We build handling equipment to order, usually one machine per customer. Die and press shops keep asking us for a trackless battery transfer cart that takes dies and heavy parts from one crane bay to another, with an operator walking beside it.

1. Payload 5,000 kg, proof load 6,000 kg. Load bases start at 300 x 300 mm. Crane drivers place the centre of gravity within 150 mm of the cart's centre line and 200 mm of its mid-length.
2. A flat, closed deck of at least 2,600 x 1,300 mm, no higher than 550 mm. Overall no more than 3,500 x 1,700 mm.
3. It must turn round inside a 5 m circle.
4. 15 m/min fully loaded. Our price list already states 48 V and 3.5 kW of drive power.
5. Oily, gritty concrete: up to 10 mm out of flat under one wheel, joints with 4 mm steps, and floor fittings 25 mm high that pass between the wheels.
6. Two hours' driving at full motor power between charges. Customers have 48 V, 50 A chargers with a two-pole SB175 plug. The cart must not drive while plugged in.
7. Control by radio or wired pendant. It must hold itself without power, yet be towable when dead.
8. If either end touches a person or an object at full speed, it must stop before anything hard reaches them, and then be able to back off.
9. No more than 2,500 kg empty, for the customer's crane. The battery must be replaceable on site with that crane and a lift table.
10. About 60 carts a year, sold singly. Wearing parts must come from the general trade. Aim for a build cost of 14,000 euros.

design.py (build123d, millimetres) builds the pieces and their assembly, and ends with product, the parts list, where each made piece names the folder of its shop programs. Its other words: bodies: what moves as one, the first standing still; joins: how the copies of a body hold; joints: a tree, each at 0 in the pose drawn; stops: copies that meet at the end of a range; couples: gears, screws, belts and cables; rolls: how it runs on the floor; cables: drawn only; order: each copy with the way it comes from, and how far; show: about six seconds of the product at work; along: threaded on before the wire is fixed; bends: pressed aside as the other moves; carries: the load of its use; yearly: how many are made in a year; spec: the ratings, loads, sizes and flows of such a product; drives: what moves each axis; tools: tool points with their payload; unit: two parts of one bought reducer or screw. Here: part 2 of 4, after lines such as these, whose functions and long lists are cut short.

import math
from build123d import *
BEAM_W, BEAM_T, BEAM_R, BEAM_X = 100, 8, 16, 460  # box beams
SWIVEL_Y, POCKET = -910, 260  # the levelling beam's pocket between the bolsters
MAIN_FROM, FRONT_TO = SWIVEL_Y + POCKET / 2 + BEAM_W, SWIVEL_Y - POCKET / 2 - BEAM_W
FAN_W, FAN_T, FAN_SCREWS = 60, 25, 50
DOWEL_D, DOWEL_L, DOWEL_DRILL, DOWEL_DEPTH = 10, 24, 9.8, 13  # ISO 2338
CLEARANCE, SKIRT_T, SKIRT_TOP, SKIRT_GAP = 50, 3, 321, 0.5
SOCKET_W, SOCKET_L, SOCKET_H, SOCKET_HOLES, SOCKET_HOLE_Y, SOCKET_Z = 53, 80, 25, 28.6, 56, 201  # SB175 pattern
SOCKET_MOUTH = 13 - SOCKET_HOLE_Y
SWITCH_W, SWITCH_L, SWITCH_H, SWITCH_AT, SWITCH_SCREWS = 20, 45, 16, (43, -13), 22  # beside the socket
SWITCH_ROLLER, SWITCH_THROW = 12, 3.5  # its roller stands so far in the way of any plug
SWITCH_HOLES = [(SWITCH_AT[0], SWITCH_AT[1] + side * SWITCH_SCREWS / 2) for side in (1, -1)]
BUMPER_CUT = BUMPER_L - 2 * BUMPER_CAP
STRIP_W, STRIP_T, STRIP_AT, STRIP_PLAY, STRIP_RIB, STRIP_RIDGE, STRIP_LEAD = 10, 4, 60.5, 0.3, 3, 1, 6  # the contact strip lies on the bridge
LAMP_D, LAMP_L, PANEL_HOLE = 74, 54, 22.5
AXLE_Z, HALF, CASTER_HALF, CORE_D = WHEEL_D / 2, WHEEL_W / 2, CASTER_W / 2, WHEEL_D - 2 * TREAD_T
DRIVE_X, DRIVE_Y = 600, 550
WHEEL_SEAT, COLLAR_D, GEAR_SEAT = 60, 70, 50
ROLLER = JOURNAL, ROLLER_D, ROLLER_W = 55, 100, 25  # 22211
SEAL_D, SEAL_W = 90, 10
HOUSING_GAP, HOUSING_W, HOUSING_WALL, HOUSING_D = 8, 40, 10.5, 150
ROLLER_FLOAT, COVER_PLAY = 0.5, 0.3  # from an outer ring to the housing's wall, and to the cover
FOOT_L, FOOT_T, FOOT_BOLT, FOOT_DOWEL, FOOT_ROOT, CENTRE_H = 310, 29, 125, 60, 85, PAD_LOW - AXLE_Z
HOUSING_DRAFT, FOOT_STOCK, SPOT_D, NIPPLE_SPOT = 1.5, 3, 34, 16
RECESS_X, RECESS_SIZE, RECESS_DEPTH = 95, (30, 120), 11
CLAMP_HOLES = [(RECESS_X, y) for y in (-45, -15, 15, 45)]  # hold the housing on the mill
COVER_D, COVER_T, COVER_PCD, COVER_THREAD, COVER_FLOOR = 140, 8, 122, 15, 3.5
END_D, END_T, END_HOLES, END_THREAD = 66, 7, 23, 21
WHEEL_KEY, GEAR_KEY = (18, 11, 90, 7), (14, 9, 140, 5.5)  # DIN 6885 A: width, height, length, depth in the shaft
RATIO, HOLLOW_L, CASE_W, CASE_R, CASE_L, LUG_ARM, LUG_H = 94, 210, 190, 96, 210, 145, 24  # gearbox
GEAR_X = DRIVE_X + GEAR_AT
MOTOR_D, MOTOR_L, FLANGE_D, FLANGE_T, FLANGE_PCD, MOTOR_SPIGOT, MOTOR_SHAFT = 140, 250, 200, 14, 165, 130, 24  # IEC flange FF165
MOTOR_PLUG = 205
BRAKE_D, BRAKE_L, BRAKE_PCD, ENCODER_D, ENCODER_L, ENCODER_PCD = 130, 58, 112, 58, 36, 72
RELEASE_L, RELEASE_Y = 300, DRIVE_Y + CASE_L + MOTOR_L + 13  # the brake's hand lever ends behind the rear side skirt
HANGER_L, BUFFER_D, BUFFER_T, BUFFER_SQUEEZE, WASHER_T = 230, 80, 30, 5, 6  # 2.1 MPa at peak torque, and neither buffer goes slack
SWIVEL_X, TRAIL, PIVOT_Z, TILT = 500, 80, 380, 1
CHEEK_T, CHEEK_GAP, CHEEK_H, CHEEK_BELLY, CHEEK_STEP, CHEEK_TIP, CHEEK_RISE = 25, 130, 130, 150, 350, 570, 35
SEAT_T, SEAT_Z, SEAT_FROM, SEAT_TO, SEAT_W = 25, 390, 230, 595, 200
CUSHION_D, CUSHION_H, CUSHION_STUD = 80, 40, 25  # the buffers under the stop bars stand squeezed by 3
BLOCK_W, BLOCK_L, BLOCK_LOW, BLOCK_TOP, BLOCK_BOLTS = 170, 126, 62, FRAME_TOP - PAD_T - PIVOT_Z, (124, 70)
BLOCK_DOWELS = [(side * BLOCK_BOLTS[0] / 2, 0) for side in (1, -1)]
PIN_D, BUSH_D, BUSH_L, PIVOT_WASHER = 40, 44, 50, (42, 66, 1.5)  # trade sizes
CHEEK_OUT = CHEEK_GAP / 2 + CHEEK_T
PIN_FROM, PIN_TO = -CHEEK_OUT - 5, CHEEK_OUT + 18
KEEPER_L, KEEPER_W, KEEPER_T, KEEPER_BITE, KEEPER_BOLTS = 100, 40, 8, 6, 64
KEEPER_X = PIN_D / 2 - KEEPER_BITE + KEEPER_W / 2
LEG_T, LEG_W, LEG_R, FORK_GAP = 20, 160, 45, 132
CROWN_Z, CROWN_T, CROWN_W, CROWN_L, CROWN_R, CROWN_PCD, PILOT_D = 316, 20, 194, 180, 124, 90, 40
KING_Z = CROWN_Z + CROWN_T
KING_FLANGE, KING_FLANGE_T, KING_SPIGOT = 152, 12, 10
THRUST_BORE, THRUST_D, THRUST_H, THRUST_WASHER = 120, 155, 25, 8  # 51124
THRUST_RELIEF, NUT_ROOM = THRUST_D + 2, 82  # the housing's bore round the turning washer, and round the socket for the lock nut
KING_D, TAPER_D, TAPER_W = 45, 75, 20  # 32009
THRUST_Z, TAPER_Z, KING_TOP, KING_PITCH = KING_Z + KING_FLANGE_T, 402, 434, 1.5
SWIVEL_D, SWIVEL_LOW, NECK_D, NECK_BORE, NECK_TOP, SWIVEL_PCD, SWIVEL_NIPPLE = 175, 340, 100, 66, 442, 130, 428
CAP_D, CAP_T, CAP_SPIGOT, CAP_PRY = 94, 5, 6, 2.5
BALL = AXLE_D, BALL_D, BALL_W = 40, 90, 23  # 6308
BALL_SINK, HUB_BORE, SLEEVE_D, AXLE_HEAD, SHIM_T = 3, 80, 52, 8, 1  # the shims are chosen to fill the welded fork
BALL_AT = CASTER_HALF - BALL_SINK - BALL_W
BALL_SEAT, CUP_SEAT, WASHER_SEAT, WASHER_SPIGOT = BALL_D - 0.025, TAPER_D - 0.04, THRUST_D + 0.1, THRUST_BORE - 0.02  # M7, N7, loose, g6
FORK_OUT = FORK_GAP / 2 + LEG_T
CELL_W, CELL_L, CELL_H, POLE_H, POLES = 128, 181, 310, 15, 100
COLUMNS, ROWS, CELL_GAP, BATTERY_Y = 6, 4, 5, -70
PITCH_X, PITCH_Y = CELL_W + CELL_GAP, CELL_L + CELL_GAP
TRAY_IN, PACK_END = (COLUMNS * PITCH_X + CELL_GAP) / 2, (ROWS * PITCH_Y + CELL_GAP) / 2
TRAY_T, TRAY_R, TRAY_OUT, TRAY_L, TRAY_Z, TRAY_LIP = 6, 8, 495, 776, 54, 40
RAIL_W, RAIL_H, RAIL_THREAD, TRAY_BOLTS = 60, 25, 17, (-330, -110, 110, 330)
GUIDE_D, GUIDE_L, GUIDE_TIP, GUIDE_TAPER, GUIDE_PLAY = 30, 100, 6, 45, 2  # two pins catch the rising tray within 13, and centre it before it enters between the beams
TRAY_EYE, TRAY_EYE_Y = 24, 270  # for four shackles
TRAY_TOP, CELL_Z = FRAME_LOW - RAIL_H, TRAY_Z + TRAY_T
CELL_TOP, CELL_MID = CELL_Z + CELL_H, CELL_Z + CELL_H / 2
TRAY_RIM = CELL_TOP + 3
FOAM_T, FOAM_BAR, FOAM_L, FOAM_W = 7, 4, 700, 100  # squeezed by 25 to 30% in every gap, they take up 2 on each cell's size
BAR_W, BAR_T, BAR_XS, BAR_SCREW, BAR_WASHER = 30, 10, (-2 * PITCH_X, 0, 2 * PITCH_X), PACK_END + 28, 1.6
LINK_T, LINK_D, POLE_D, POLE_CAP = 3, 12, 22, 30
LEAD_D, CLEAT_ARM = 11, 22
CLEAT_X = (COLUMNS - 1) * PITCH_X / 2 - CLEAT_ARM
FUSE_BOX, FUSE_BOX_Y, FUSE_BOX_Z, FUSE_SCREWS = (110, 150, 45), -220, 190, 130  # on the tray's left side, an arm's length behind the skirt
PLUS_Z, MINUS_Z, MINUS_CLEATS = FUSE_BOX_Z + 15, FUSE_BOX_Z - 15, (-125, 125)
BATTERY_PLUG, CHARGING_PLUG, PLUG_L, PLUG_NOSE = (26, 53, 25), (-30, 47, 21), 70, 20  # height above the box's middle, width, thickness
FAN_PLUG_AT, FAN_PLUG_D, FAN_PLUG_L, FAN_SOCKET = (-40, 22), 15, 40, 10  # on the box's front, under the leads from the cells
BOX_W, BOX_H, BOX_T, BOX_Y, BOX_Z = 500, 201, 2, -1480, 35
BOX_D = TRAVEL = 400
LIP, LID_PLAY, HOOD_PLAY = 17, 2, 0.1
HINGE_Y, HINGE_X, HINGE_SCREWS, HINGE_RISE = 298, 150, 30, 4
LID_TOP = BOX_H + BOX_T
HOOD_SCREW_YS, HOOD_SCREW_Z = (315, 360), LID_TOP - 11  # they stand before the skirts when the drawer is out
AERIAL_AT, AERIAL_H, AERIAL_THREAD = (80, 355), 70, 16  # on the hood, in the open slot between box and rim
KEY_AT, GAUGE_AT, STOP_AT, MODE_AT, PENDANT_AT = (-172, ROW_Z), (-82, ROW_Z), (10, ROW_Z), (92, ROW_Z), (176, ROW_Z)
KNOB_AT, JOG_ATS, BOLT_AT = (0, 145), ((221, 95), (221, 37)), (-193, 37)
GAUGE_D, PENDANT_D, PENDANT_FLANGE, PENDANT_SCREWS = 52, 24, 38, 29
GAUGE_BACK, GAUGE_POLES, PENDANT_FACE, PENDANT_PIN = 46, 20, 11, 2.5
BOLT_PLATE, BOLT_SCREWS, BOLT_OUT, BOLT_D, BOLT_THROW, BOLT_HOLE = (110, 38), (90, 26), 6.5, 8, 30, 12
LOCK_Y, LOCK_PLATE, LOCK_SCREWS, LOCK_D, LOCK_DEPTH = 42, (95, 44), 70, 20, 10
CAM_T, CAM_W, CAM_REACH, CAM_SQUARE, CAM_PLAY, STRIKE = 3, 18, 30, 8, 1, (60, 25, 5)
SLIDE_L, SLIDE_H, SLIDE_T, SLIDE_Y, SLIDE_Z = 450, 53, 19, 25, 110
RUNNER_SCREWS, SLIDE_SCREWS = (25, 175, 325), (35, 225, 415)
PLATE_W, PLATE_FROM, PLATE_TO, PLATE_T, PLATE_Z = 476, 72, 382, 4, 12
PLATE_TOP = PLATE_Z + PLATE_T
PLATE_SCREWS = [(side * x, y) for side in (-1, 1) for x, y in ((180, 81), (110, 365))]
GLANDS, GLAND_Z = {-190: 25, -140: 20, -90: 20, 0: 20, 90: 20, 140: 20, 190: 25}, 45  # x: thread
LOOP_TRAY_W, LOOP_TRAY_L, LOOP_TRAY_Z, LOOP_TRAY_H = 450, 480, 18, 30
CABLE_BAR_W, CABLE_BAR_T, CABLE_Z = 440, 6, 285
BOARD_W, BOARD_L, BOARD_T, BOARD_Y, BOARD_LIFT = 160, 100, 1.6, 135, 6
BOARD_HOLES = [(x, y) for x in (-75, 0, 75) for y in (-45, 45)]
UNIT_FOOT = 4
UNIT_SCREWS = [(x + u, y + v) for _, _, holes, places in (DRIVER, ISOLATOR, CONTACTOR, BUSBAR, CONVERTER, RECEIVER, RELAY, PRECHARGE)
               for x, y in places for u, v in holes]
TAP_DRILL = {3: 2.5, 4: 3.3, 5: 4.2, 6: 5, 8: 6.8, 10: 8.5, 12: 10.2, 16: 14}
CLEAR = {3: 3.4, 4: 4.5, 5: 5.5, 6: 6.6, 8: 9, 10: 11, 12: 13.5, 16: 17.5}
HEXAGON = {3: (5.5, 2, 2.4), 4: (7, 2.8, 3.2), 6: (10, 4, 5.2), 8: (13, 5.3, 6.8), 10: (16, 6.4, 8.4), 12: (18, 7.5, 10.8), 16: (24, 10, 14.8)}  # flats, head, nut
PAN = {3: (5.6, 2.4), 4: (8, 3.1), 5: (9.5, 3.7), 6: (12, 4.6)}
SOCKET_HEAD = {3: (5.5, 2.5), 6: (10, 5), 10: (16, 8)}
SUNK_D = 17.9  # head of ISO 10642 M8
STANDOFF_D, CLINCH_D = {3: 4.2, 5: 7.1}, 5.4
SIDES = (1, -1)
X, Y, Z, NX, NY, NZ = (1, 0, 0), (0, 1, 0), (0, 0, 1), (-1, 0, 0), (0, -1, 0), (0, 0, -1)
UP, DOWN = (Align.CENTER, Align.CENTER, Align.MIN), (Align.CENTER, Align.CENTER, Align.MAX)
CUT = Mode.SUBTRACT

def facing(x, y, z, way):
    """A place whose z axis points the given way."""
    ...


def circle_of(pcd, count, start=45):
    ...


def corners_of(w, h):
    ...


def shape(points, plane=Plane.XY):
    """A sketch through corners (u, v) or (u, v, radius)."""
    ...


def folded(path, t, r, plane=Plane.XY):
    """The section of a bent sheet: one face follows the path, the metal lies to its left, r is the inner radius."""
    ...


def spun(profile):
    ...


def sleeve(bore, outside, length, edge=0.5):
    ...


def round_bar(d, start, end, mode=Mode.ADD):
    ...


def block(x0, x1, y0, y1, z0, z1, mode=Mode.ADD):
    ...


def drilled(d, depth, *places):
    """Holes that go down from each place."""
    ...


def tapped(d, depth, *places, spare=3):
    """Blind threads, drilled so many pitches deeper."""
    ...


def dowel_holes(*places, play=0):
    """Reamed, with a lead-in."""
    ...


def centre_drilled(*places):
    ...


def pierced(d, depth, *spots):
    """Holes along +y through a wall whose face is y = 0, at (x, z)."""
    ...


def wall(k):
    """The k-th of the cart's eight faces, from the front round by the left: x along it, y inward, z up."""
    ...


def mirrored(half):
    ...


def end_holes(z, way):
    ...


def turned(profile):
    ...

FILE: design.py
def housing_casting(stock=0.0):
    """Boss, web and foot, parted at half their width, with stock on both sides."""
    shoulder, r = CENTRE_H - FOOT_T - FOOT_STOCK, HOUSING_D / 2
    half = [(CENTRE_H + FOOT_STOCK, FOOT_L / 2), (shoulder, FOOT_L / 2), (shoulder, FOOT_ROOT), (0, r)]
    with BuildPart() as casting:
        with BuildSketch(Plane.XY.offset(HOUSING_W / 2)) as outline:
            with BuildLine():
                Polyline(*[(x, -y) for x, y in half[::-1]], *half)
                ThreePointArc((0, r), (-r, 0), (0, -r))
            make_face()
            fillet(outline.vertices().filter_by(lambda v: abs(v.X - shoulder) < 0.1), 8)
        extrude(amount=HOUSING_W / 2 + stock, both=True, taper=HOUSING_DRAFT)
        for z, way in ((RECESS_DEPTH, NZ), (HOUSING_W - RECESS_DEPTH, Z)):
            with BuildSketch(Plane((0, 0, z), x_dir=X, z_dir=way)), Locations((RECESS_X, 0)):
                RectangleRounded(*RECESS_SIZE, 10)
            extrude(amount=RECESS_DEPTH + stock, taper=-10, mode=CUT)
            fillet(casting.faces().filter_by(Plane.XY).filter_by_position(Axis.Z, z - 0.1, z + 0.1).edges(), 3)
    return casting.part


HOUSING_DOWELS = [facing(CENTRE_H, side * FOOT_DOWEL, HOUSING_W / 2, X) for side in SIDES]
NIPPLE_Z = HOUSING_WALL + ROLLER_FLOAT + ROLLER_W / 2
NIPPLE_SEAT = HOUSING_D / 2 - 2


def make_bearing_housing():
    casting = housing_casting()
    with BuildPart() as housing:
        add(casting)
        block(CENTRE_H, CENTRE_H + FOOT_STOCK, -FOOT_L, FOOT_L, 0, HOUSING_W, CUT)
        drilled(CLEAR[6], HOUSING_W, *[(x, y, HOUSING_W) for x, y in CLAMP_HOLES])
        revolve(spun([(0, 0), (SEAL_D + 1.6, 0), (SEAL_D, 0.8), (SEAL_D, HOUSING_WALL), (ROLLER_D, HOUSING_WALL), (ROLLER_D, HOUSING_W - 0.8),
                      (ROLLER_D + 1.6, HOUSING_W), (0, HOUSING_W)]), Axis.Z, mode=CUT)
        tapped(8, COVER_THREAD, *[(x, y, HOUSING_W) for x, y in circle_of(COVER_PCD, 4)])
        for side in SIDES:
            drilled(CLEAR[16], FOOT_T, facing(CENTRE_H, side * FOOT_BOLT, HOUSING_W / 2, X))
            drilled(SPOT_D, FOOT_STOCK + 1, facing(CENTRE_H - FOOT_T, side * FOOT_BOLT, HOUSING_W / 2, X))
        dowel_holes(*HOUSING_DOWELS)
        drilled(NIPPLE_SPOT, 3, facing(-NIPPLE_SEAT, 0, NIPPLE_Z, X))
        drilled(6, 10, facing(-NIPPLE_SEAT, 0, NIPPLE_Z, NX))
        drilled(TAP_DRILL[6], NIPPLE_SEAT, facing(-NIPPLE_SEAT, 0, NIPPLE_Z, NX))
    return housing.part


# ================================================================ levelling beam; its origin is the pivot
KEEPER_HOLES = [(KEEPER_X + 4, side * KEEPER_BOLTS / 2) for side in SIDES]


def make_beam_cheek():
    low, top, seat = -CHEEK_H / 2, CHEEK_H / 2, SEAT_Z + SEAT_T - PIVOT_Z
    half = [(CHEEK_BELLY, low, 100), (CHEEK_STEP, low + CHEEK_RISE, 10), (CHEEK_STEP, seat), (CHEEK_TIP, seat), (CHEEK_TIP, top, 20)]
    with BuildPart() as cheek:
        extrude(shape(half + [(-p[0], *p[1:]) for p in half[::-1]], Plane.XZ), CHEEK_T, dir=Y)
        pierced(PIN_D, CHEEK_T, (0, 0))
        pierced(10, CHEEK_T, *KEEPER_HOLES)
    return cheek.part


def make_seat_plate():
    """Its origin is the swivel's axis."""
    start, step, end = SEAT_FROM - SWIVEL_X, CHEEK_STEP - SWIVEL_X, SEAT_TO - SWIVEL_X
    with BuildPart() as plate:
        extrude(shape(mirrored([(start, CHEEK_GAP / 2), (step, CHEEK_GAP / 2), (step, SEAT_W / 2, 10), (end, SEAT_W / 2, 20)])), SEAT_T, dir=Z)
        drilled(NECK_D + 0.6, SEAT_T, (0, 0, SEAT_T))
        drilled(CLEAR[10], SEAT_T, *[(x, y, SEAT_T) for x, y in circle_of(SWIVEL_PCD, 4)])
    return plate.part


def make_pivot_block():
    with BuildPart() as pivot:
        block(-BLOCK_W / 2, BLOCK_W / 2, -BLOCK_L / 2, BLOCK_L / 2, -BLOCK_LOW, BLOCK_TOP)
        drilled(BUSH_D, BLOCK_L, facing(0, BLOCK_L / 2, 0, Y))
        chamfer(pivot.edges().filter_by(GeomType.CIRCLE), 0.8)
        drilled(CLEAR[16], BLOCK_LOW + BLOCK_TOP, *[(x, y, BLOCK_TOP) for x, y in corners_of(*BLOCK_BOLTS)])
        dowel_holes(*[(x, y, BLOCK_TOP) for x, y in BLOCK_DOWELS])
        drilled(6, 10, facing(0, 0, -BLOCK_LOW, NZ))
        drilled(TAP_DRILL[6], BLOCK_LOW, facing(0, 0, -BLOCK_LOW, NZ))
    return pivot.part


BUSH_BORE, BUSH_FIT = PIN_D + 0.14, BUSH_D + 0.06  # pressing it in closes the bore by about 0.05
BUSH = [(BUSH_BORE, -BUSH_L, 0.5), (BUSH_FIT, -BUSH_L, 0.8), (BUSH_FIT, 0), (BUSH_BORE, 0, 0.5)]
PIN_FIT = PIN_D - 0.03


def pin_profile(stock=0.0):
    return [(0, PIN_FROM), (PIN_FIT + 2 * stock, PIN_FROM, 3 + stock), (PIN_FIT + 2 * stock, PIN_TO, 1 + stock), (0, PIN_TO)]


KEEPER_SLOT, KEEPER_FLOOR = (CHEEK_OUT - 0.3, CHEEK_OUT + KEEPER_T + 0.3), PIN_D / 2 - KEEPER_BITE - 0.2


def make_pivot_pin():
    """Induction hardened to at least 50 HRC where the bushes run, then ground."""
    with BuildPart() as pin:
        revolve(spun(pin_profile()), Axis.Z)
        start, end = KEEPER_SLOT
        extrude(shape([(KEEPER_FLOOR, start, 0.5), (PIN_D, start), (PIN_D, end), (KEEPER_FLOOR, end, 0.5)], Plane.XZ), PIN_D, both=True, mode=CUT)
        centre_drilled(facing(0, 0, PIN_FROM, NZ))
    return pin.part


def make_keeper_plate():
    with BuildPart() as keeper:
        with BuildSketch(Plane.XZ), Locations((KEEPER_X, 0)):
            RectangleRounded(KEEPER_W, KEEPER_L, 5)
        extrude(amount=-KEEPER_T)
        pierced(CLEAR[10], KEEPER_T, *KEEPER_HOLES)
    return keeper.part


# ================================================================ casters; their origin is on the floor under the swivel
def make_fork_leg():
    """Its origin is the axle."""
    top = CROWN_Z - AXLE_Z
    with BuildPart() as leg:
        with BuildSketch(Plane.YZ):
            with BuildLine():
                eye = ThreePointArc((LEG_R, 0), (0, -LEG_R), PolarLine((0, 0), LEG_R, 210, mode=Mode.PRIVATE) @ 1)
                Polyline(eye @ 1, (-TRAIL - LEG_W / 2, top - 15), (-TRAIL - LEG_W / 2, top), (LEG_W / 2 - TRAIL, top), eye @ 0)
            make_face()
            Circle(AXLE_D / 2, mode=CUT)
        extrude(amount=LEG_T / 2, both=True)
    return leg.part


def make_fork_crown():
    with BuildPart() as crown:
        with BuildSketch():
            Rectangle(CROWN_W, CROWN_L)
            Circle(CROWN_R, mode=Mode.INTERSECT)
        extrude(amount=CROWN_T)
        drilled(PILOT_D + 0.4, CROWN_T, (0, 0, CROWN_T))
        drilled(CLEAR[10], CROWN_T, *[(x, y, CROWN_T) for x, y in circle_of(CROWN_PCD, 6, 0)])
    return crown.part


KING_SHOULDER = THRUST_Z + KING_SPIGOT
KING_PIN = [(0, KING_Z - 8), (PILOT_D, KING_Z - 8, 1), (PILOT_D, KING_Z), (KING_FLANGE, KING_Z, 1), (KING_FLANGE, THRUST_Z, 1), (WASHER_SPIGOT, THRUST_Z),
            (WASHER_SPIGOT, KING_SHOULDER, 1), (KING_D, KING_SHOULDER, 3), (KING_D, KING_TOP, 1.2), (0, KING_TOP)]
WASHER_Z = THRUST_Z + THRUST_H - THRUST_WASHER  # the underside of the thrust bearing's standing washer
SWIVEL_HOUSING = [(THRUST_RELIEF, SWIVEL_LOW, 1), (SWIVEL_D, SWIVEL_LOW, 1), (SWIVEL_D, SEAT_Z, 1), (NECK_D, SEAT_Z), (NECK_D, NECK_TOP, 1), (NUT_ROOM, NECK_TOP, 1),
                  (NUT_ROOM, TAPER_Z + TAPER_W), (CUP_SEAT, TAPER_Z + TAPER_W, 1), (CUP_SEAT, TAPER_Z), (NECK_BORE, TAPER_Z), (NECK_BORE, THRUST_Z + THRUST_H, 1),
                  (WASHER_SEAT, THRUST_Z + THRUST_H), (WASHER_SEAT, WASHER_Z + 2), (THRUST_RELIEF, WASHER_Z + 1)]
# A blade goes under the cap's bevel
DUST_CAP = [(0, -CAP_SPIGOT), (NUT_ROOM + 0.09, -CAP_SPIGOT, 1), (NUT_ROOM + 0.09, 0), (CAP_D, 0, CAP_PRY), (CAP_D, CAP_T, 1), (0, CAP_T)]
CASTER_AXLE = [(0, -FORK_OUT - AXLE_HEAD), (SLEEVE_D, -FORK_OUT - AXLE_HEAD, 1), (SLEEVE_D, -FORK_OUT), (AXLE_D - 0.02, -FORK_OUT), (AXLE_D - 0.02, FORK_OUT - 1, 1.5),
               (0, FORK_OUT - 1)]
AXLE_SPACER = sleeve(AXLE_D + 0.2, SLEEVE_D, FORK_GAP / 2 - SHIM_T - BALL_AT - BALL_W)
DISTANCE_TUBE = sleeve(AXLE_D + 0.2, SLEEVE_D, 2 * BALL_AT)


def make_king_pin():
    with BuildPart() as pin:
        revolve(spun(KING_PIN), Axis.Z)
        drilled(10, KING_SHOULDER - KING_Z, *[(x, y, KING_SHOULDER) for x, y in circle_of(CROWN_PCD, 6, 0)])
    return pin.part


def make_swivel_housing():
    with BuildPart() as housing:
        revolve(spun(SWIVEL_HOUSING), Axis.Z)
        drilled(10, SEAT_Z - THRUST_Z - THRUST_H, *[(x, y, SEAT_Z) for x, y in circle_of(SWIVEL_PCD, 4)])
        drilled(6, (NECK_D - NUT_ROOM) / 2 + 1, facing(NECK_D / 2, 0, SWIVEL_NIPPLE, X))
    return housing.part


def make_dust_cap():
    return turned(DUST_CAP)


def make_caster_axle():
    with BuildPart() as axle:
        revolve(spun(CASTER_AXLE), Axis.Z)
        tapped(8, END_THREAD, *end_holes(FORK_OUT - 1, Z))
        centre_drilled(facing(0, 0, FORK_OUT - 1, Z))
    return axle.part


def make_axle_spacer():
    return turned(AXLE_SPACER)


def make_distance_tube():
    return turned(DISTANCE_TUBE)


# ================================================================ battery; its origin is on the floor under the middle of the pack
def make_battery_tray():
    wall_x, flange = TRAY_IN + TRAY_T, TRAY_TOP - TRAY_T
    with BuildPart() as tray:
        path = [(-TRAY_OUT, flange), (-wall_x, flange), (-wall_x, TRAY_Z), (wall_x, TRAY_Z), (wall_x, flange), (TRAY_OUT, flange)]
        extrude(folded(path, TRAY_T, TRAY_R, Plane.XZ), TRAY_L / 2, both=True)
        drilled(CLEAR[12] + 0.5, TRAY_T, *[(side * BEAM_X, y, TRAY_TOP) for side in SIDES for y in TRAY_BOLTS])
        drilled(GUIDE_D + GUIDE_PLAY, TRAY_T, *[(side * BEAM_X, 0, TRAY_TOP) for side in SIDES])
        drilled(TRAY_EYE, TRAY_T, *[(x, y, TRAY_TOP) for x, y in corners_of(2 * BEAM_X, 2 * TRAY_EYE_Y)])
        drilled(20, TRAY_T, *[(x, y, CELL_Z) for x, y in corners_of(4 * PITCH_X, 2 * PITCH_Y)])  # drains
        drilled(6, TRAY_T, *[facing(wall_x, FUSE_BOX_Y, FUSE_BOX_Z + side * FUSE_SCREWS / 2, X) for side in SIDES])
    return tray.part


def make_tray_end():
    with BuildPart() as end:
        extrude(folded([(PACK_END + TRAY_T, CELL_Z), (PACK_END + TRAY_T, TRAY_RIM - TRAY_T), (PACK_END + TRAY_LIP, TRAY_RIM - TRAY_T)], TRAY_T, TRAY_R, Plane.YZ),
                TRAY_IN, both=True)
        chamfer(end.edges().filter_by(Axis.Y).group_by(Axis.Z)[0], TRAY_R)
        drilled(6, TRAY_T, *[(x, BAR_SCREW, TRAY_RIM) for x in (*BAR_XS, CLEAT_X, -CLEAT_X)])
        drilled(6, TRAY_T, *[facing(x, PACK_END + TRAY_T, MINUS_Z - CLEAT_ARM, Y) for x in MINUS_CLEATS])
    return end.part


def make_clamp_bar():
    with BuildPart() as bar:
        Box(2 * (PACK_END + TRAY_LIP), BAR_W, BAR_T)
        drilled(CLEAR[6], BAR_T, *[(side * BAR_SCREW, 0, BAR_T / 2) for side in SIDES])
    return bar.part


# ================================================================ control drawer
SWITCH_ATS = [KEY_AT, STOP_AT, MODE_AT, *JOG_ATS]
BOLT_HOLES = [(BOLT_AT[0] + u, BOLT_AT[1] + v) for u, v in corners_of(*BOLT_SCREWS)]
PENDANT_HOLES = [(PENDANT_AT[0] + u, PENDANT_AT[1] + v) for u, v in corners_of(PENDANT_SCREWS, PENDANT_SCREWS)]
BEND = 2 * BOX_T  # from a face to the start of the flat beside its bend


def pan(width, start, end, floor, rim_z, closed):
    """A sheet with its sides folded up or down to rim_z, and the ends that closed names; the corners meet within 0.5."""
    # The corners are welded shut and dressed; they are drawn as they leave the brake
    way = 1 if rim_z > floor else -1
    inner = [y + side * BEND * shut for y, side, shut in zip((start, end), SIDES, closed)]
    reach = [y + side * (BOX_T + 0.5) * shut for y, side, shut in zip((start, end), SIDES, closed)]
    across = [(-width / 2, rim_z), (-width / 2, floor), (width / 2, floor), (width / 2, rim_z)]
    along = [(start, rim_z)] * closed[0] + [(start, floor), (end, floor)] + [(end, rim_z)] * closed[1]
    relief = floor + way * (BEND + BOX_T)
    with BuildPart() as sheet:
        extrude(folded(across[::way], BOX_T, BOX_T, Plane.XZ.offset(-inner[0])), inner[1] - inner[0], dir=Y)
        extrude(folded(along[::way], BOX_T, BOX_T, Plane.YZ), width / 2 - BEND, both=True)
        for side in SIDES:
            block(side * width / 2, side * (width / 2 - BOX_T), *reach, relief, rim_z)
        for y, side, shut in zip((start, end), SIDES, closed):
            if shut:
                block(-width / 2, width / 2, y, y + side * BOX_T, relief, rim_z)
    return sheet.part


def make_control_box():
    tub = pan(BOX_W, 0, BOX_D, 0, BOX_H, (True, True))
    with BuildPart() as box:
        add(tub)
        block(-BOX_W / 2, BOX_W / 2, HINGE_Y, BOX_D, BOX_H - BOX_T, BOX_H, CUT)  # room for the hood's bends
        pierced(PANEL_HOLE, BOX_T, *SWITCH_ATS)
        pierced(GAUGE_D + 0.5, BOX_T, GAUGE_AT)
        pierced(PENDANT_D + 0.5, BOX_T, PENDANT_AT)
        pierced(CLEAR[3], BOX_T, *PENDANT_HOLES)
        pierced(CLEAR[8], BOX_T, KNOB_AT)
        pierced(CLINCH_D, BOX_T, *BOLT_HOLES)
        for x, thread in GLANDS.items():
            drilled(thread + 0.5, BOX_T, facing(x, BOX_D, GLAND_Z, Y))
        for side in SIDES:
            drilled(CLEAR[5], BOX_T, *[facing(side * BOX_W / 2, SLIDE_Y + y, SLIDE_Z, (side, 0, 0)) for y in RUNNER_SCREWS])
            drilled(CLINCH_D, BOX_T, *[facing(side * BOX_W / 2, y, HOOD_SCREW_Z, (side, 0, 0)) for y in HOOD_SCREW_YS])
        drilled(STANDOFF_D[5], BOX_T, *[(x, y, BOX_T) for x, y in PLATE_SCREWS])
    return box.part


LID_OVER, HOOD_OVER = BOX_T + LID_PLAY, BOX_T + HOOD_PLAY
LID_W, HOOD_W = BOX_W + 2 * LID_OVER, BOX_W + 2 * HOOD_OVER


def hinge_holes(way):
    return [(side * HINGE_X + u * HINGE_SCREWS / 2, HINGE_Y + way * HINGE_SCREWS / 2, LID_TOP) for side in SIDES for u in SIDES]


LOCK_HOLES = [(side * LOCK_SCREWS / 2, LOCK_Y, LID_TOP) for side in SIDES]


def make_box_lid():
    sheet = pan(LID_W, -LID_OVER, HINGE_Y - 1, LID_TOP, LID_TOP - LIP, (True, False))
    with BuildPart() as lid:
        add(sheet)
        drilled(LOCK_D + 0.5, BOX_T, (0, LOCK_Y, LID_TOP))
        drilled(CLINCH_D, BOX_T, *LOCK_HOLES, *hinge_holes(-1))
    return lid.part


def make_box_hood():
    sheet = pan(HOOD_W, HINGE_Y + 1, BOX_D + LID_OVER, LID_TOP, LID_TOP - LIP, (False, True))
    with BuildPart() as hood:
        add(sheet)
        drilled(CLINCH_D, BOX_T, *hinge_holes(1))
        drilled(AERIAL_THREAD + 0.5, BOX_T, (*AERIAL_AT, LID_TOP))
        drilled(CLEAR[4], BOX_T, *[facing(side * HOOD_W / 2, y, HOOD_SCREW_Z, (side, 0, 0)) for side in SIDES for y in HOOD_SCREW_YS])
    return hood.part


def make_loop_tray():
    """Travels with the drawer, and keeps the service loop off the floor."""
    half = LOOP_TRAY_W / 2
    with BuildPart() as tray:
        extrude(folded([(-half, LOOP_TRAY_H), (-half, 0), (half, 0), (half, LOOP_TRAY_H)], BOX_T, BOX_T, Plane.XZ), LOOP_TRAY_L, dir=Y)
    return tray.part


def make_lock_strike():
    with BuildPart() as strike:
        Box(*STRIKE)
    return strike.part


def make_lock_cam():
    with BuildPart() as cam:
        with BuildSketch():
            with Locations((0, (CAM_W / 2 - CAM_REACH) / 2)):
                SlotOverall(CAM_REACH + CAM_W / 2, CAM_W, rotation=90)
            Rectangle(CAM_SQUARE + 0.2, CAM_SQUARE + 0.2, mode=CUT)
        extrude(amount=CAM_T)
    return cam.part


def make_mounting_plate():
    with BuildPart() as plate:
        with BuildSketch(), Locations((0, (PLATE_FROM + PLATE_TO) / 2)):
            RectangleRounded(PLATE_W, PLATE_TO - PLATE_FROM, 6)
        extrude(amount=PLATE_T)
        drilled(CLEAR[5], PLATE_T, *[(x, y, PLATE_T) for x, y in PLATE_SCREWS])
        drilled(4, PLATE_T, *[(x, y, PLATE_T) for x, y in UNIT_SCREWS])
        drilled(STANDOFF_D[3], PLATE_T, *[(x, BOARD_Y + y, PLATE_T) for x, y in BOARD_HOLES])
    return plate.part


def make_control_board():
    with BuildPart() as board:
        Box(BOARD_W, BOARD_L, BOARD_T, align=UP)
        drilled(3.2, BOARD_T, *[(x, y, BOARD_T) for x, y in BOARD_HOLES])
    return board.part


# ================================================================ bought fasteners and bearings
def hexagon(flats, start, end):
    with BuildSketch(Plane.XY.offset(start)) as sketch:
        RegularPolygon(flats / 2, 6, major_radius=False)
    extrude(sketch.sketch, end - start)


def hex_bolt(d, length):
    with BuildPart() as bolt:
        hexagon(HEXAGON[d][0], 0, HEXAGON[d][1])
        round_bar(d, -length, 0)
    return bolt.part


def hex_nut(d, collar=0.0):
    flats, _, height = HEXAGON[d]
    with BuildPart() as nut:
        hexagon(flats, 0, height)
        round_bar(max(flats - 1.4, 0.85 * flats), 0, height + collar)
        round_bar(d, 0, height + collar, CUT)
    return nut.part


def clinch_nut():
    return turned([(4, -0.9), (CLINCH_D, -0.9), (CLINCH_D, 0), (7.9, 0), (7.9, 2), (4, 2)])


def cap_screw(d, length):
    head, key = SOCKET_HEAD[d]
    with BuildPart() as screw:
        round_bar(head, 0, d)
        round_bar(d, -length, 0)
        with BuildSketch(Plane.XY.offset(d)):
            RegularPolygon(key / 2, 6, major_radius=False)
        extrude(amount=-d / 2, mode=CUT)
    return screw.part


def pan_screw(d, length):
    head, height = PAN[d]
    with BuildPart() as screw:
        revolve(shape([(0, -length), (d / 2, -length), (d / 2, 0), (head / 2, 0), (head / 2, height, height * 0.55), (0, height)], Plane.XZ), Axis.Z)
        with PolarLocations(0, 2, angular_range=180), Locations((0, 0, height)):
            Box(head / 2, d / 6, height / 2, align=DOWN, mode=CUT)
    return screw.part


def sunk_screw(length):
    with BuildPart() as screw:
        revolve(spun([(0, -length), (8, -length), (8, (8 - SUNK_D) / 2), (SUNK_D, 0), (0, 0)]), Axis.Z)
        with BuildSketch():
            RegularPolygon(2.5, 6, major_radius=False)
        extrude(amount=-3, mode=CUT)
    return screw.part


def ring(bore, outside, height):
    with BuildPart() as piece:
        round_bar(outside, 0, height)
        if bore:
            round_bar(bore, 0, height, CUT)
    return piece.part


def threaded_rod(d, length):
    return turned([(0, -length), (d, -length, 0.6), (d, 0), (0, 0)])


def dowel():
    return turned([(0, 0), (DOWEL_D - 2, 0), (DOWEL_D, 1), (DOWEL_D, DOWEL_L - 1), (DOWEL_D - 2, DOWEL_L), (0, DOWEL_L)])


def beam_buffer():
    return turned([(0, -CUSHION_STUD), (12, -CUSHION_STUD, 0.6), (12, 0), (CUSHION_D, 0), (CUSHION_D, CUSHION_H, 3), (0, CUSHION_H)])


def inner_ring(bore, outside, width):
    return turned(sleeve(bore, bore + 0.35 * (outside - bore), width, 1))


def outer_ring(bore, outside, width):
    """With its rollers or balls, which lie back from the faces."""
    race, land = bore + 0.35 * (outside - bore) + 0.1, outside - 0.25 * (outside - bore)
    return turned([(race, 1), (land, 1), (land, 0), (outside, 0, 1), (outside, width, 1), (land, width), (land, width - 1), (race, width - 1)])


def taper_cone():
    """With its rollers."""
    return turned([(KING_D, 1, 1), (62, 1), (68, TAPER_W - 4), (60, TAPER_W), (KING_D, TAPER_W, 1)])


def taper_cup():
    return turned([(61.7, 0), (TAPER_D, 0, 1), (TAPER_D, TAPER_W - 4, 0.5), (68.1, TAPER_W - 4)])


def shaft_seal():
    return turned([(COLLAR_D, 0), (SEAL_D, 0), (SEAL_D, SEAL_W), (SEAL_D - 4, SEAL_W), (SEAL_D - 4, 2), (COLLAR_D + 4, 2), (COLLAR_D + 4, SEAL_W - 3),
                   (COLLAR_D, SEAL_W - 3)])


def parallel_key(width, height, length, _):
    with BuildPart() as key:
        with BuildSketch(Plane.YZ):
            SlotOverall(length, width, rotation=90)
        extrude(amount=height)
    return key.part


def lock_nut():
    with BuildPart() as nut:
        revolve(spun([(KING_D, 0), (56, 0), (65, 2.5), (65, 10), (KING_D, 10)]), Axis.Z)
        with PolarLocations(65 / 2, 4):
            Box(5, 6, 20, mode=CUT)
    return nut.part


def grease_nipple():
    with BuildPart() as nipple:
        revolve(spun([(0, -5.5), (6, -5.5), (6, 3), (4, 5), (6.5, 8), (4, 10.5), (0, 10.5)]), Axis.Z)
        hexagon(7, 0, 3)
    return nipple.part


def elbow_nipple():
    """Takes the grease gun from the side, where the floor leaves no room under it."""
    with BuildPart() as nipple:
        round_bar(6, -5.5, 0)
        block(-4.5, 4.5, -4.5, 4.5, 0, 12.5)
        revolve(facing(4.5, 0, 8, X) * spun([(0, 0), (6, 0), (4, 3), (6.5, 6), (4, 8.5), (0, 8.5)]), Axis((0, 0, 8), X))
    return nipple.part


# ================================================================ bought drive units
BEVEL_FACE = 20


def gearbox_case():
    """z is the hollow shaft and y the input; the lug for the hanger stands opposite the motor."""
    with BuildPart() as case:
        for wall_t, mode in ((0, Mode.ADD), (10, CUT)):
            r, end = CASE_R - wall_t, CASE_L - FLANGE_T - 1.5 * wall_t
            extrude(shape([(r, end), (-r, end), (-r, -r, 60), (r, -r, 60)]), CASE_W / 2 - wall_t, both=True, mode=mode)
        with Locations(facing(0, CASE_L, 0, Y)):
            round_bar(FLANGE_D, -FLANGE_T, 0)
            round_bar(MOTOR_SPIGOT, -5, 0, CUT)
            round_bar(44.2, -40, 0, CUT)
            round_bar(68.2, -24.1, -8.9, CUT)  # the input's bearing
            drilled(10, 22, *circle_of(FLANGE_PCD, 4))
        for side in SIDES:
            with Locations(facing(0, 0, side * CASE_W / 2, (0, 0, side))):
                round_bar(130, 0, 6)
                with Locations((0, side * 125)):
                    round_bar(70, 0, 4)
        round_bar(COLLAR_D + 0.2, -HOLLOW_L / 2, HOLLOW_L / 2, CUT)
        block(-LUG_H / 2, LUG_H / 2, -LUG_ARM - BUFFER_D / 2, 5 - CASE_R, -BUFFER_D / 2 - 2, BUFFER_D / 2 + 2)
        drilled(20, LUG_H, facing(LUG_H / 2, -LUG_ARM, 0, X))
    return case.part


def gearbox_output():
    with BuildPart() as output:
        round_bar(COLLAR_D, -HOLLOW_L / 2, HOLLOW_L / 2)
        round_bar(2 * CASE_R - 26, BEVEL_FACE + 1, BEVEL_FACE + 40)
        round_bar(GEAR_SEAT + 0.02, -HOLLOW_L / 2, HOLLOW_L / 2, CUT)
        block(0, GEAR_SEAT / 2 + 3.8, -GEAR_KEY[0] / 2, GEAR_KEY[0] / 2, -HOLLOW_L / 2, HOLLOW_L / 2, CUT)
    return output.part


def gearbox_input():
    """Like the motor's parts it has z along the motor, from the flange."""
    with BuildPart() as pinion:
        revolve(spun([(0, 50 - CASE_L), (2 * BEVEL_FACE, 50 - CASE_L), (2 * BEVEL_FACE, 85 - CASE_L), (30, 85 - CASE_L), (30, -70), (44, -70),
                      (44, -24), (68, -24), (68, -9), (44, -9), (44, -6), (0, -6)]), Axis.Z)
        round_bar(MOTOR_SHAFT, -57, 0, CUT)
        block(0, MOTOR_SHAFT / 2 + 3.3, -4, 4, -57, 0, CUT)
    return pinion.part


TAIL_D, TAIL_END = 20, MOTOR_L + BRAKE_L + 25

def motor_stator():
    with BuildPart() as stator:
        revolve(spun([(0, -4), (MOTOR_SPIGOT - 0.05, -4, 0.5), (MOTOR_SPIGOT - 0.05, 0), (FLANGE_D, 0), (FLANGE_D, FLANGE_T), (MOTOR_D - 16, FLANGE_T),
                      (MOTOR_D - 16, MOTOR_L - 25), (MOTOR_D, MOTOR_L - 25), (MOTOR_D, MOTOR_L), (0, MOTOR_L)]), Axis.Z)
        with Locations((0, 0, FLANGE_T + 15)), PolarLocations(MOTOR_D / 2 - 6, 16):
            Box(12, 4, MOTOR_L - FLANGE_T - 38, align=UP)  # cooling fins
        block(MOTOR_D / 2 - 20, MOTOR_D / 2 + 35, -32, 32, MOTOR_PLUG - 35, MOTOR_PLUG + 35)
        with Locations(facing(MOTOR_D / 2 + 35, 0, MOTOR_PLUG, X)):
            round_bar(30, 0, 14)
        round_bar(MOTOR_SHAFT + 6.1, -4, MOTOR_L, CUT)
        round_bar(82, 30, MOTOR_L - 40, CUT)
        drilled(CLEAR[10], FLANGE_T, *[(x, y, FLANGE_T) for x, y in circle_of(FLANGE_PCD, 4)])
        drilled(6, 15, *[(x, y, MOTOR_L) for x, y in circle_of(BRAKE_PCD, 3, 60)])
    return stator.part


def motor_rotor():
    with BuildPart() as rotor:
        round_bar(MOTOR_SHAFT, -50, 0)
        round_bar(MOTOR_SHAFT + 6, -4, MOTOR_L + 2)
        round_bar(80, 30.2, MOTOR_L - 40.2)
        round_bar(TAIL_D, MOTOR_L, TAIL_END)
        block(0, MOTOR_SHAFT / 2 + 3, -4, 4, -47, -7)  # key
        block(TAIL_D / 2 - 2, TAIL_D, -TAIL_D, TAIL_D, MOTOR_L + 2, TAIL_END, CUT)  # flat for brake and encoder
    return rotor.part


def flatted_hub(profile):
    with BuildPart() as hub:
        revolve(spun(profile), Axis.Z)
        with BuildSketch():
            Circle(TAIL_D / 2)
            with Locations((TAIL_D - 2, 0)):
                Rectangle(TAIL_D, TAIL_D, mode=CUT)
        extrude(amount=BRAKE_L, mode=CUT)
    return hub.part


def brake_body():
    """Its hand lever latches open so that a dead cart can be towed; it then holds a switch in the stop circuit open, so that the cart can't drive."""
    with BuildPart() as brake:
        revolve(spun([(96, 0), (BRAKE_D, 0), (BRAKE_D, BRAKE_L, 2), (34, BRAKE_L), (34, 14.3), (96, 14.3)]), Axis.Z)
        block(BRAKE_D / 2 - 5, BRAKE_D / 2 + 14, -10, 10, 25, 45)  # socket
        block(BRAKE_D / 2 - 5, BRAKE_D / 2 + 20, -15, 15, 6, 20)
        block(BRAKE_D / 2 - 10, BRAKE_D / 2 + 20, 11, 27, 23, 45)  # release switch
        with Locations((BRAKE_D / 2 + 15, 13)):
            round_bar(4, 20, 23)  # its plunger, on the lever's yoke
        with Locations(facing(0, 0, 13, X)):
            round_bar(10, BRAKE_D / 2, RELEASE_L)
            round_bar(22, RELEASE_L - 35, RELEASE_L)
        drilled(CLEAR[6], BRAKE_L, *[(x, y, BRAKE_L) for x, y in circle_of(BRAKE_PCD, 3, 60)])
        drilled(3, 9, *[(0, side * ENCODER_PCD / 2, BRAKE_L) for side in SIDES])
    return brake.part


def brake_disc():
    return flatted_hub([(0, 2), (94, 2), (94, 14), (33.8, 14), (33.8, 26), (0, 26)])


def encoder_body():
    with BuildPart() as encoder:
        round_bar(ENCODER_D, 0, ENCODER_L)
        block(-8, 8, -ENCODER_PCD / 2 - 5, ENCODER_PCD / 2 + 5, 0, 2)
        with Locations(facing(ENCODER_D / 2 - 2, 0, ENCODER_L / 2, X)):
            round_bar(14, 0, 16)  # socket
        round_bar(30.1, 0, ENCODER_L - 6, CUT)
        drilled(CLEAR[3], 2, *[(0, side * ENCODER_PCD / 2, 2) for side in SIDES])
    return encoder.part


def encoder_hub():
    return flatted_hub([(0, 1), (30, 1), (30, ENCODER_L - 7), (0, ENCODER_L - 7)])


# ================================================================ bought electrical parts; panel parts stand on z = 0 with their thread below
STEM = 14


def stemmed(profile, d=22, stem=STEM):
    return turned([(0, -stem), (d, -stem), (d, 0), *profile])


def lamp():
    with BuildPart() as lens:
        r = LAMP_D / 2
        revolve(shape([(0, -22), (11, -22), (11, 0), (r, 0), (r, 16, 2), (r - 2.5, 16), (r - 4, LAMP_L - 5, 8), (0, LAMP_L)], Plane.XZ), Axis.Z)
    return lens.part


def ring_nut(thread, flats, height):
    with BuildPart() as nut:
        hexagon(flats, 0, height)
        round_bar(thread, 0, height, CUT)
    return nut.part


def contact_block():
    with BuildPart() as contacts:
        round_bar(29, 0, STEM)
        block(-15, 15, -20, 20, STEM, 46)
        round_bar(22, 0, STEM, CUT)
    return contacts.part


def stop_button():
    with BuildPart() as button:
        revolve(shape([(0, -STEM), (11, -STEM), (11, 0), (15, 0), (15, 12), (11, 12), (11, 22), (20, 22), (20, 34, 4), (0, 37)], Plane.XZ), Axis.Z)
    return button.part


def switch_bezel():
    return stemmed([(30, 0), (30, 11, 1.5), (22, 11), (22, 8), (0, 8)])


def switch_knob(width, length, height):
    with BuildPart() as knob:
        round_bar(22, 8, 13)
        with Locations(Pos(0, 0, 13) * Rot(0, 0, -35)):
            Box(width, length, height, align=UP)
    return knob.part


def jog_button():
    return stemmed([(27, 0), (27, 16, 1.5), (0, 16)])


def gauge():
    with BuildPart() as meter:
        revolve(spun([(0, -38), (GAUGE_D, -38), (GAUGE_D, 0), (60, 0), (60, 6, 2), (42, 6), (42, 5), (44, 5), (44, 3), (0, 3)]), Axis.Z)
        with GridLocations(GAUGE_POLES, 0, 2, 1):
            round_bar(6, -GAUGE_BACK, -38)
    return meter.part


def pendant_socket():
    with BuildPart() as socket:
        revolve(spun([(0, -24), (PENDANT_D, -24), (PENDANT_D, 0), (30, 0), (30, 18, 1), (24, 18), (24, 6), (0, 6)]), Axis.Z)
        with BuildSketch():
            RectangleRounded(PENDANT_FLANGE, PENDANT_FLANGE, 4)
        extrude(amount=3)
        drilled(CLEAR[3], 3, *[(x, y, 3) for x, y in corners_of(PENDANT_SCREWS, PENDANT_SCREWS)])
    return socket.part


PENDANT_POLES = circle_of(16, 8) + circle_of(6, 2)


def pendant_insert():
    with BuildPart() as insert:
        round_bar(PENDANT_D, 6, PENDANT_FACE)
        drilled(PENDANT_PIN, 4, *[(x, y, PENDANT_FACE) for x, y in PENDANT_POLES])
    return insert.part


def bridging_plug():
    """Sits in the socket in place of the pendant's plug, and links its two pairs of stop contacts."""
    with BuildPart() as blank:
        revolve(spun([(0, PENDANT_FACE), (PENDANT_D, PENDANT_FACE), (PENDANT_D, 19, 1), (0, 19)]), Axis.Z)
        block(-9, 9, -2, 2, 19, 24)  # grip
        with Locations(*PENDANT_POLES[:4]):
            round_bar(PENDANT_PIN, PENDANT_FACE - 3.5, PENDANT_FACE)
    return blank.part


def aerial():
    return stemmed([(30, 0), (30, 12, 2), (16, 20), (12, AERIAL_H, 3), (0, AERIAL_H)], AERIAL_THREAD)


def fan():
    with BuildPart() as frame:
        with BuildSketch():
            RectangleRounded(FAN_W, FAN_W, 4)
            Circle(FAN_W / 2 - 2, mode=CUT)
        extrude(amount=FAN_T)
        round_bar(26, 3, FAN_T)
        with PolarLocations(20, 7), Locations(Pos(0, 0, FAN_T / 2) * Rot(40, 0, 0)):
            Box(17, 14, 1.2)
        drilled(CLEAR[4], FAN_T, *[(x, y, FAN_T) for x, y in corners_of(FAN_SCREWS, FAN_SCREWS)])
    return frame.part


def star_knob():
    with BuildPart() as knob:
        with BuildSketch(Plane.XY.offset(14)) as star:
            Circle(22)
            with PolarLocations(26, 6):
                Circle(8, mode=CUT)
            fillet(star.vertices().filter_by(lambda v: abs(math.hypot(v.X, v.Y) - 22) < 0.01), 3)
        extrude(amount=13)
        round_bar(18, 0, 14)
        round_bar(8, -16, 0)
    return knob.part


def gland(thread):
    with BuildPart() as body:
        hexagon(thread + 4, 0, 5)
        revolve(spun([(0, -12), (thread, -12), (thread, 5), (thread + 4, 8), (thread + 4, 26, 4), (0, 26)]), Axis.Z)
        round_bar(thread - 8, -12, 26, CUT)
    return body.part


def edge_bush(d, wall_t, length):
    """Rubber, 0.3 over its hole, which keeps a cable off a cut edge; its collar stands on z = 0."""
    return turned([(d - 2 * wall_t, -length), (d + 0.3, -length, 0.5), (d + 0.3, 0), (d + 5, 0), (d + 5, 2, 0.5), (d - 2 * wall_t, 2, 0.5)])


def unit(body, foot, holes, _=None, bosses=(), hole=CLEAR[4]):
    """A cased unit on a foot, with its terminals or sockets (x, y, diameter, height) on top."""
    with BuildPart() as case:
        Box(*body, align=UP)
        fillet(case.edges().filter_by(Axis.Z), 4)
        Box(*foot, UNIT_FOOT, align=UP)
        for x, y, d, height in bosses:
            with Locations((x, y, body[2])):
                round_bar(d, 0, height)
        drilled(hole, UNIT_FOOT, *[(x, y, UNIT_FOOT) for x, y in holes])
    return case.part


def eared(body, screws):
    return unit(body, (screws + 20, 30), [(side * screws / 2, 0) for side in SIDES], hole=CLEAR[6])


FAN_OUTLET = facing(FAN_PLUG_AT[0], FUSE_BOX[1] / 2, FAN_PLUG_AT[1], Y)


def fuse_box():
    """x is up and y toward the front; the two sockets on its lid open that way."""
    case = eared(FUSE_BOX, FUSE_SCREWS)
    with BuildPart() as box:
        add(case)
        for x, w, t in (BATTERY_PLUG, CHARGING_PLUG):
            block(x - w / 2, x + w / 2, -PLUG_L, 0, FUSE_BOX[2], FUSE_BOX[2] + t)
            block(x - w / 2 + 3, x + w / 2 - 3, -PLUG_NOSE - 1, 0, FUSE_BOX[2] + 3, FUSE_BOX[2] + t - 3, CUT)
        with Locations(FAN_OUTLET):
            round_bar(12, 0, FAN_SOCKET)
    return box.part


def fan_plug():
    return turned([(12, 0), (FAN_PLUG_D, 0), (FAN_PLUG_D, FAN_PLUG_L - 12), (8, FAN_PLUG_L), (0, FAN_PLUG_L), (0, FAN_SOCKET), (12, FAN_SOCKET)])


def fuse_box_plug(x, w, t):
    with BuildPart() as plug:
        block(x - w / 2, x + w / 2, 0, PLUG_L, FUSE_BOX[2], FUSE_BOX[2] + t)
        block(x - w / 2 + 3, x + w / 2 - 3, -PLUG_NOSE, 0, FUSE_BOX[2] + 3, FUSE_BOX[2] + t - 3)
    return plug.part


STUD = 8  # height of terminals and sockets; the terminals are shrouded
DRIVER_STUDS = [(0, 20, 14, STUD), (0, 45, 14, STUD), (30, -60, 12, STUD)]  # plus, minus, bus
ISOLATOR_STUDS = [(22, 38, 14, STUD), (-22, 38, 14, STUD), (0, 30, 8, STUD), (0, -30, 36, 25)]  # plus, minus, control; the knob, with a hand's room round it
CONTACTOR_STUDS = [(-12, 16, 14, STUD), (12, -4, 14, STUD), (12, 16, 14, STUD), (-12, -18, 8, STUD), (12, -21, 8, STUD)]  # in, out, out, coil, precharge
BUSBAR_STUDS = [(12, 16, 12, STUD), (-12, 16, 12, STUD), (-12, -2, 12, STUD), (12, -4, 8, STUD), (12, -20, 8, STUD), (-16, -20, 8, STUD),
                (-3, -20, 8, STUD)]  # three minus; fuse in, out; two minus
CONVERTER_STUDS = [(-20, -22, 10, STUD), (0, -22, 10, STUD), (-20, 22, 10, STUD), (20, 0, 12, STUD), (-20, -6, 10, STUD)]  # plus, gauge, minus, 24 V, precharge
RECEIVER_STUDS = [(-20, 0, 14, STUD), (22, 22, 9, STUD)]  # socket, aerial lead
RELAY_STUDS = [(0, -35, 16, STUD)]
PRECHARGE_STUDS = [(-18, 0, 8, STUD), (18, 0, 8, STUD)]  # in, out


def cell():
    with BuildPart() as jar:
        Box(CELL_W, CELL_L, CELL_H, align=UP)
        chamfer(jar.edges().group_by(Axis.Z)[0], 3)
        round_bar(26, CELL_H, CELL_H + 8)  # valve
        with GridLocations(0, POLES, 1, 2):
            round_bar(POLE_D, CELL_H, CELL_H + POLE_H)
            round_bar(8, CELL_H - 2, CELL_H + POLE_H, CUT)
    return jar.part


LUG_REACH, LUG_BARREL, CAP_RIM = 45, 6.5, 13


def connector(start, end, poles):
    """An insulated cable along y whose eyes are moulded into caps, which cover the poles; it is drawn without its bow"""
    with BuildPart() as strap:
        with Locations(facing(0, 0, LUG_BARREL, Y)):
            round_bar(LINK_D, start, end)
        with Locations(*[(0, y) for y in poles]):
            round_bar(POLE_CAP, 1 - POLE_H, CAP_RIM)
            round_bar(POLE_D + 0.4, -POLE_H, 0, CUT)
            round_bar(POLE_D, LINK_T, CAP_RIM, CUT)
            round_bar(CLEAR[8], 0, LINK_T, CUT)
    return strap.part


def link(span):
    return connector(-span / 2, span / 2, (-span / 2, span / 2))


def pole_bolt():
    with BuildPart() as bolt:
        round_bar(8, -16, 0)
        round_bar(POLE_D - 0.4, 0, 7)
        hexagon(17, 7, 13)
    return bolt.part


def foam(width, t):
    with BuildPart() as pad:
        Box(FOAM_L, width, t, align=UP)
    return pad.part


def cleat():
    """Its origin is its screw."""
    rise = CELL_TOP + POLE_H + LUG_BARREL - TRAY_RIM
    with BuildPart() as clamp:
        block(-10, CLEAT_ARM, -8, 8, 0, UNIT_FOOT)
        block(CLEAT_ARM - 10, CLEAT_ARM + 10, -8, 8, 0, rise + 10)
        drilled(LEAD_D, 16, facing(CLEAT_ARM, 8, rise, Y))
        drilled(CLEAR[6], UNIT_FOOT, (0, 0, UNIT_FOOT))
    return clamp.part


def charging_socket():
    """Its origin lies between its screws; the mouth is toward -y."""
    mouth = SOCKET_MOUTH
    with BuildPart() as socket:
        block(-SOCKET_W / 2, SOCKET_W / 2, mouth, mouth + SOCKET_L, 0, SOCKET_H)
        fillet(socket.edges().filter_by(Axis.Y), 3)
        for side in SIDES:
            block(side * 3, side * (SOCKET_W / 2 - 3), mouth, mouth + 28, 3, SOCKET_H / 2, CUT)
            block(side * 5, side * (SOCKET_W / 2 - 5), mouth, mouth + 10, SOCKET_H / 2 + 3, SOCKET_H - 3, CUT)
        drilled(CLEAR[6], SOCKET_H, *[(side * SOCKET_HOLES / 2, 0, SOCKET_H) for side in SIDES])
    return socket.part


def plug_switch():
    """It shares the socket's origin. A plug meets the roller before it reaches the socket's mouth, and holds the lever aside."""
    x, y = SWITCH_AT
    face, rear = x - SWITCH_W / 2, y + SWITCH_L / 2
    roller = (SOCKET_W / 2 - SWITCH_THROW + SWITCH_ROLLER / 2, SOCKET_MOUTH - SWITCH_ROLLER / 2 - 0.5)
    low, high = SWITCH_H / 2 - 3, SWITCH_H / 2 + 3
    with BuildPart() as switch:
        with Locations(SWITCH_AT):
            Box(SWITCH_W, SWITCH_L, SWITCH_H, align=UP)
        block(roller[0] - 1, face, rear - 6, rear, low, high)  # hinge
        block(roller[0] - 0.5, roller[0] + 0.5, roller[1], rear, low, high)  # lever
        with Locations(roller):
            round_bar(SWITCH_ROLLER, low, high)
        with Locations(facing(0, rear - SWITCH_L + 6, SWITCH_H / 2, X)):
            round_bar(4, roller[0], face)  # plunger
        drilled(CLEAR[4], SWITCH_H, *[(*hole, SWITCH_H) for hole in SWITCH_HOLES])
    return switch.part


def contact_strip():
    with BuildPart() as strip:
        block(5 - BUMPER_CUT / 2, BUMPER_CUT / 2 - 5, -STRIP_AT - STRIP_T, -STRIP_AT, -STRIP_W / 2, STRIP_W / 2)
    return strip.part


# ================================================================ bought drawer fittings
SLIDE_DOG = 20


def slide_rail():
    """x runs from the drawer's side to the hanger; a dog on the runner meets the ends of a groove."""
    with BuildPart() as rail:
        block(3, SLIDE_T, 0, SLIDE_L, -SLIDE_H / 2, SLIDE_H / 2)
        block(3, 6, 0, SLIDE_L, -12.1, 12.1, CUT)
        block(6, 11.1, 0, SLIDE_L, -17.1, 17.1, CUT)
        block(11, 14, SLIDE_L - 10 - SLIDE_DOG - TRAVEL, SLIDE_L - 10, 6, 14, CUT)
        drilled(5, SLIDE_T - 11, *[facing(SLIDE_T, y, 0, X) for y in SLIDE_SCREWS])
    return rail.part


def slide_runner():
    with BuildPart() as runner:
        block(0, 7, 0, SLIDE_L, -12, 12)
        block(6.1, 11, 0, SLIDE_L, -17, 17)
        block(11, 13.5, SLIDE_L - 10 - SLIDE_DOG, SLIDE_L - 10, 7, 13)
        drilled(5, 11, *[facing(0, y, 0, NX) for y in RUNNER_SCREWS])
    return runner.part


def bolt_plate():
    w, h = BOLT_PLATE
    with BuildPart() as plate:
        Box(w, h, 2, align=UP)
        for start in (-w / 2, BOLT_D + BOLT_THROW + 20 - w / 2):
            block(start, start + 20, -7, 7, 0, BOLT_OUT + 6)
        drilled(BOLT_D + 0.2, w, facing(w / 2, 0, BOLT_OUT, X))
        drilled(CLEAR[4], 2, *[(x, y, 2) for x, y in corners_of(*BOLT_SCREWS)])
    return plate.part


def bolt_rod():
    w = BOLT_PLATE[0]
    with BuildPart() as rod:
        with Locations(facing(0, 0, BOLT_OUT, X)):
            round_bar(BOLT_D, 2 - w / 2 - BOLT_THROW, w / 2 - BOLT_THROW)
        with Locations((20 + BOLT_D / 2 - w / 2, 0, BOLT_OUT)):
            round_bar(BOLT_D, 2, 18)
    return rod.part


def lock_body():
    with BuildPart() as body:
        with BuildSketch():
            RectangleRounded(*LOCK_PLATE, 5)
        extrude(amount=3)
        round_bar(LOCK_D, -LOCK_DEPTH, 0)
        round_bar(12.1, -LOCK_DEPTH, 3, CUT)
        drilled(CLEAR[4], 3, *[(side * LOCK_SCREWS / 2, 0, 3) for side in SIDES])
        with Locations((-7, -14), (14, 7)):
            round_bar(6, 3, 11)  # the lever's stops
    return body.part


CAM_Z = -LOCK_DEPTH - 0.2 - CAM_T


def lock_lever():
    with BuildPart() as lever:
        round_bar(12, CAM_Z + CAM_T, 3.1)
        round_bar(18, 3.1, 16)
        block(-4, 4, -38, 0, 7, 16)
        block(-CAM_SQUARE / 2, CAM_SQUARE / 2, -CAM_SQUARE / 2, CAM_SQUARE / 2, CAM_Z + 0.2, CAM_Z + CAM_T)
        drilled(5, 11, facing(0, 0, CAM_Z, NZ))
    return lever.part


def hinge_leaf(way):
    """Its origin is the pin. The fixed leaf (way 1) carries the pin and two blocks, on which the other stops."""
    with BuildPart() as leaf:
        block(-25, 25, way * 4.5, way * 23, -HINGE_RISE, 3 - HINGE_RISE)
        for start, end in ((-25, -10.1), (10.1, 25)) if way > 0 else ((-10, 10),):
            block(start, end, 0, way * 5, -HINGE_RISE, 3 - HINGE_RISE)
            with Locations(facing(0, 0, 0, X)):
                round_bar(2 * HINGE_RISE - 0.2, start, end)
            if way > 0:
                block(start, end, -1, 3, 0, 8)
        with Locations(facing(0, 0, 0, X)):
            round_bar(4, -25, 25, Mode.ADD if way > 0 else CUT)
        drilled(CLEAR[4], 3, *[(side * HINGE_SCREWS / 2, way * HINGE_SCREWS / 2, 3 - HINGE_RISE) for side in SIDES])
    return leaf.part


# ================================================================ places
def axle(side, w, way=1):
    """On a drive axle, w outward from the wheel's middle; z points outward, or inward for way -1."""
    return Plane((side * (DRIVE_X + w), DRIVE_Y, AXLE_Z), x_dir=Z, z_dir=(side * way, 0, 0)).location


def housings(w):
    """Left outer, left inner, right outer, right inner: w from the wheel's middle, z away from the wheel."""
    return [axle(side, way * w, way) for side in SIDES for way in SIDES]


def motors(z=0):
    return [Plane((side * GEAR_X, DRIVE_Y + CASE_L + z, AXLE_Z), x_dir=(side, 0, 0), z_dir=Y).location for side in SIDES]


def hangers(z, way=Z):
    return [facing(side * GEAR_X, DRIVE_Y - LUG_ARM, z, way) for side in SIDES]


def casters(z=0):
    return [Pos(side * SWIVEL_X, SWIVEL_Y, z) for side in SIDES]


def caster_axle(side, w, way=1):
    return Plane((side * (SWIVEL_X + w), SWIVEL_Y + TRAIL, AXLE_Z), x_dir=Z, z_dir=(side * way, 0, 0)).location


def caster_pairs(w):
    return [caster_axle(side, way * w, way) for side in SIDES for way in SIDES]


def handed(side):
    return Rot(0, 0, 90 - 90 * side)


def behind(k, x, z, hand=1):
    """Behind the skirt of face k; the other hand is the same piece upside down."""
    return wall(k) * Pos(x, SKIRT_T, z) * Rot(0, 90 - 90 * hand, 0)


def panel(spot, out=0.0, way=NY):
    return DRAWER * facing(spot[0], -out, spot[1], way)


def on_plate(spots, z=PLATE_TOP):
    return [DRAWER * Pos(x, y, z) for x, y in spots]


ALONG, UPRIGHT = Rot(0, 0, 90), Rot(90, 0, 0)
FLANKS = ((2, 1), (6, -1))  # the side faces, and the way that their x runs along the cart
PIVOT, BATTERY, DRAWER = Pos(0, SWIVEL_Y, PIVOT_Z), Pos(0, BATTERY_Y, 0), Pos(0, BOX_Y, BOX_Z)
SOCKET = wall(1) * Pos(0, SOCKET_HOLE_Y, SOCKET_Z)
BOLSTER_YS = (FRONT_TO + BEAM_W / 2, MAIN_FROM - BEAM_W / 2)
CABLE_BAR_Y = MAIN_FROM - BEAM_W - CABLE_BAR_T
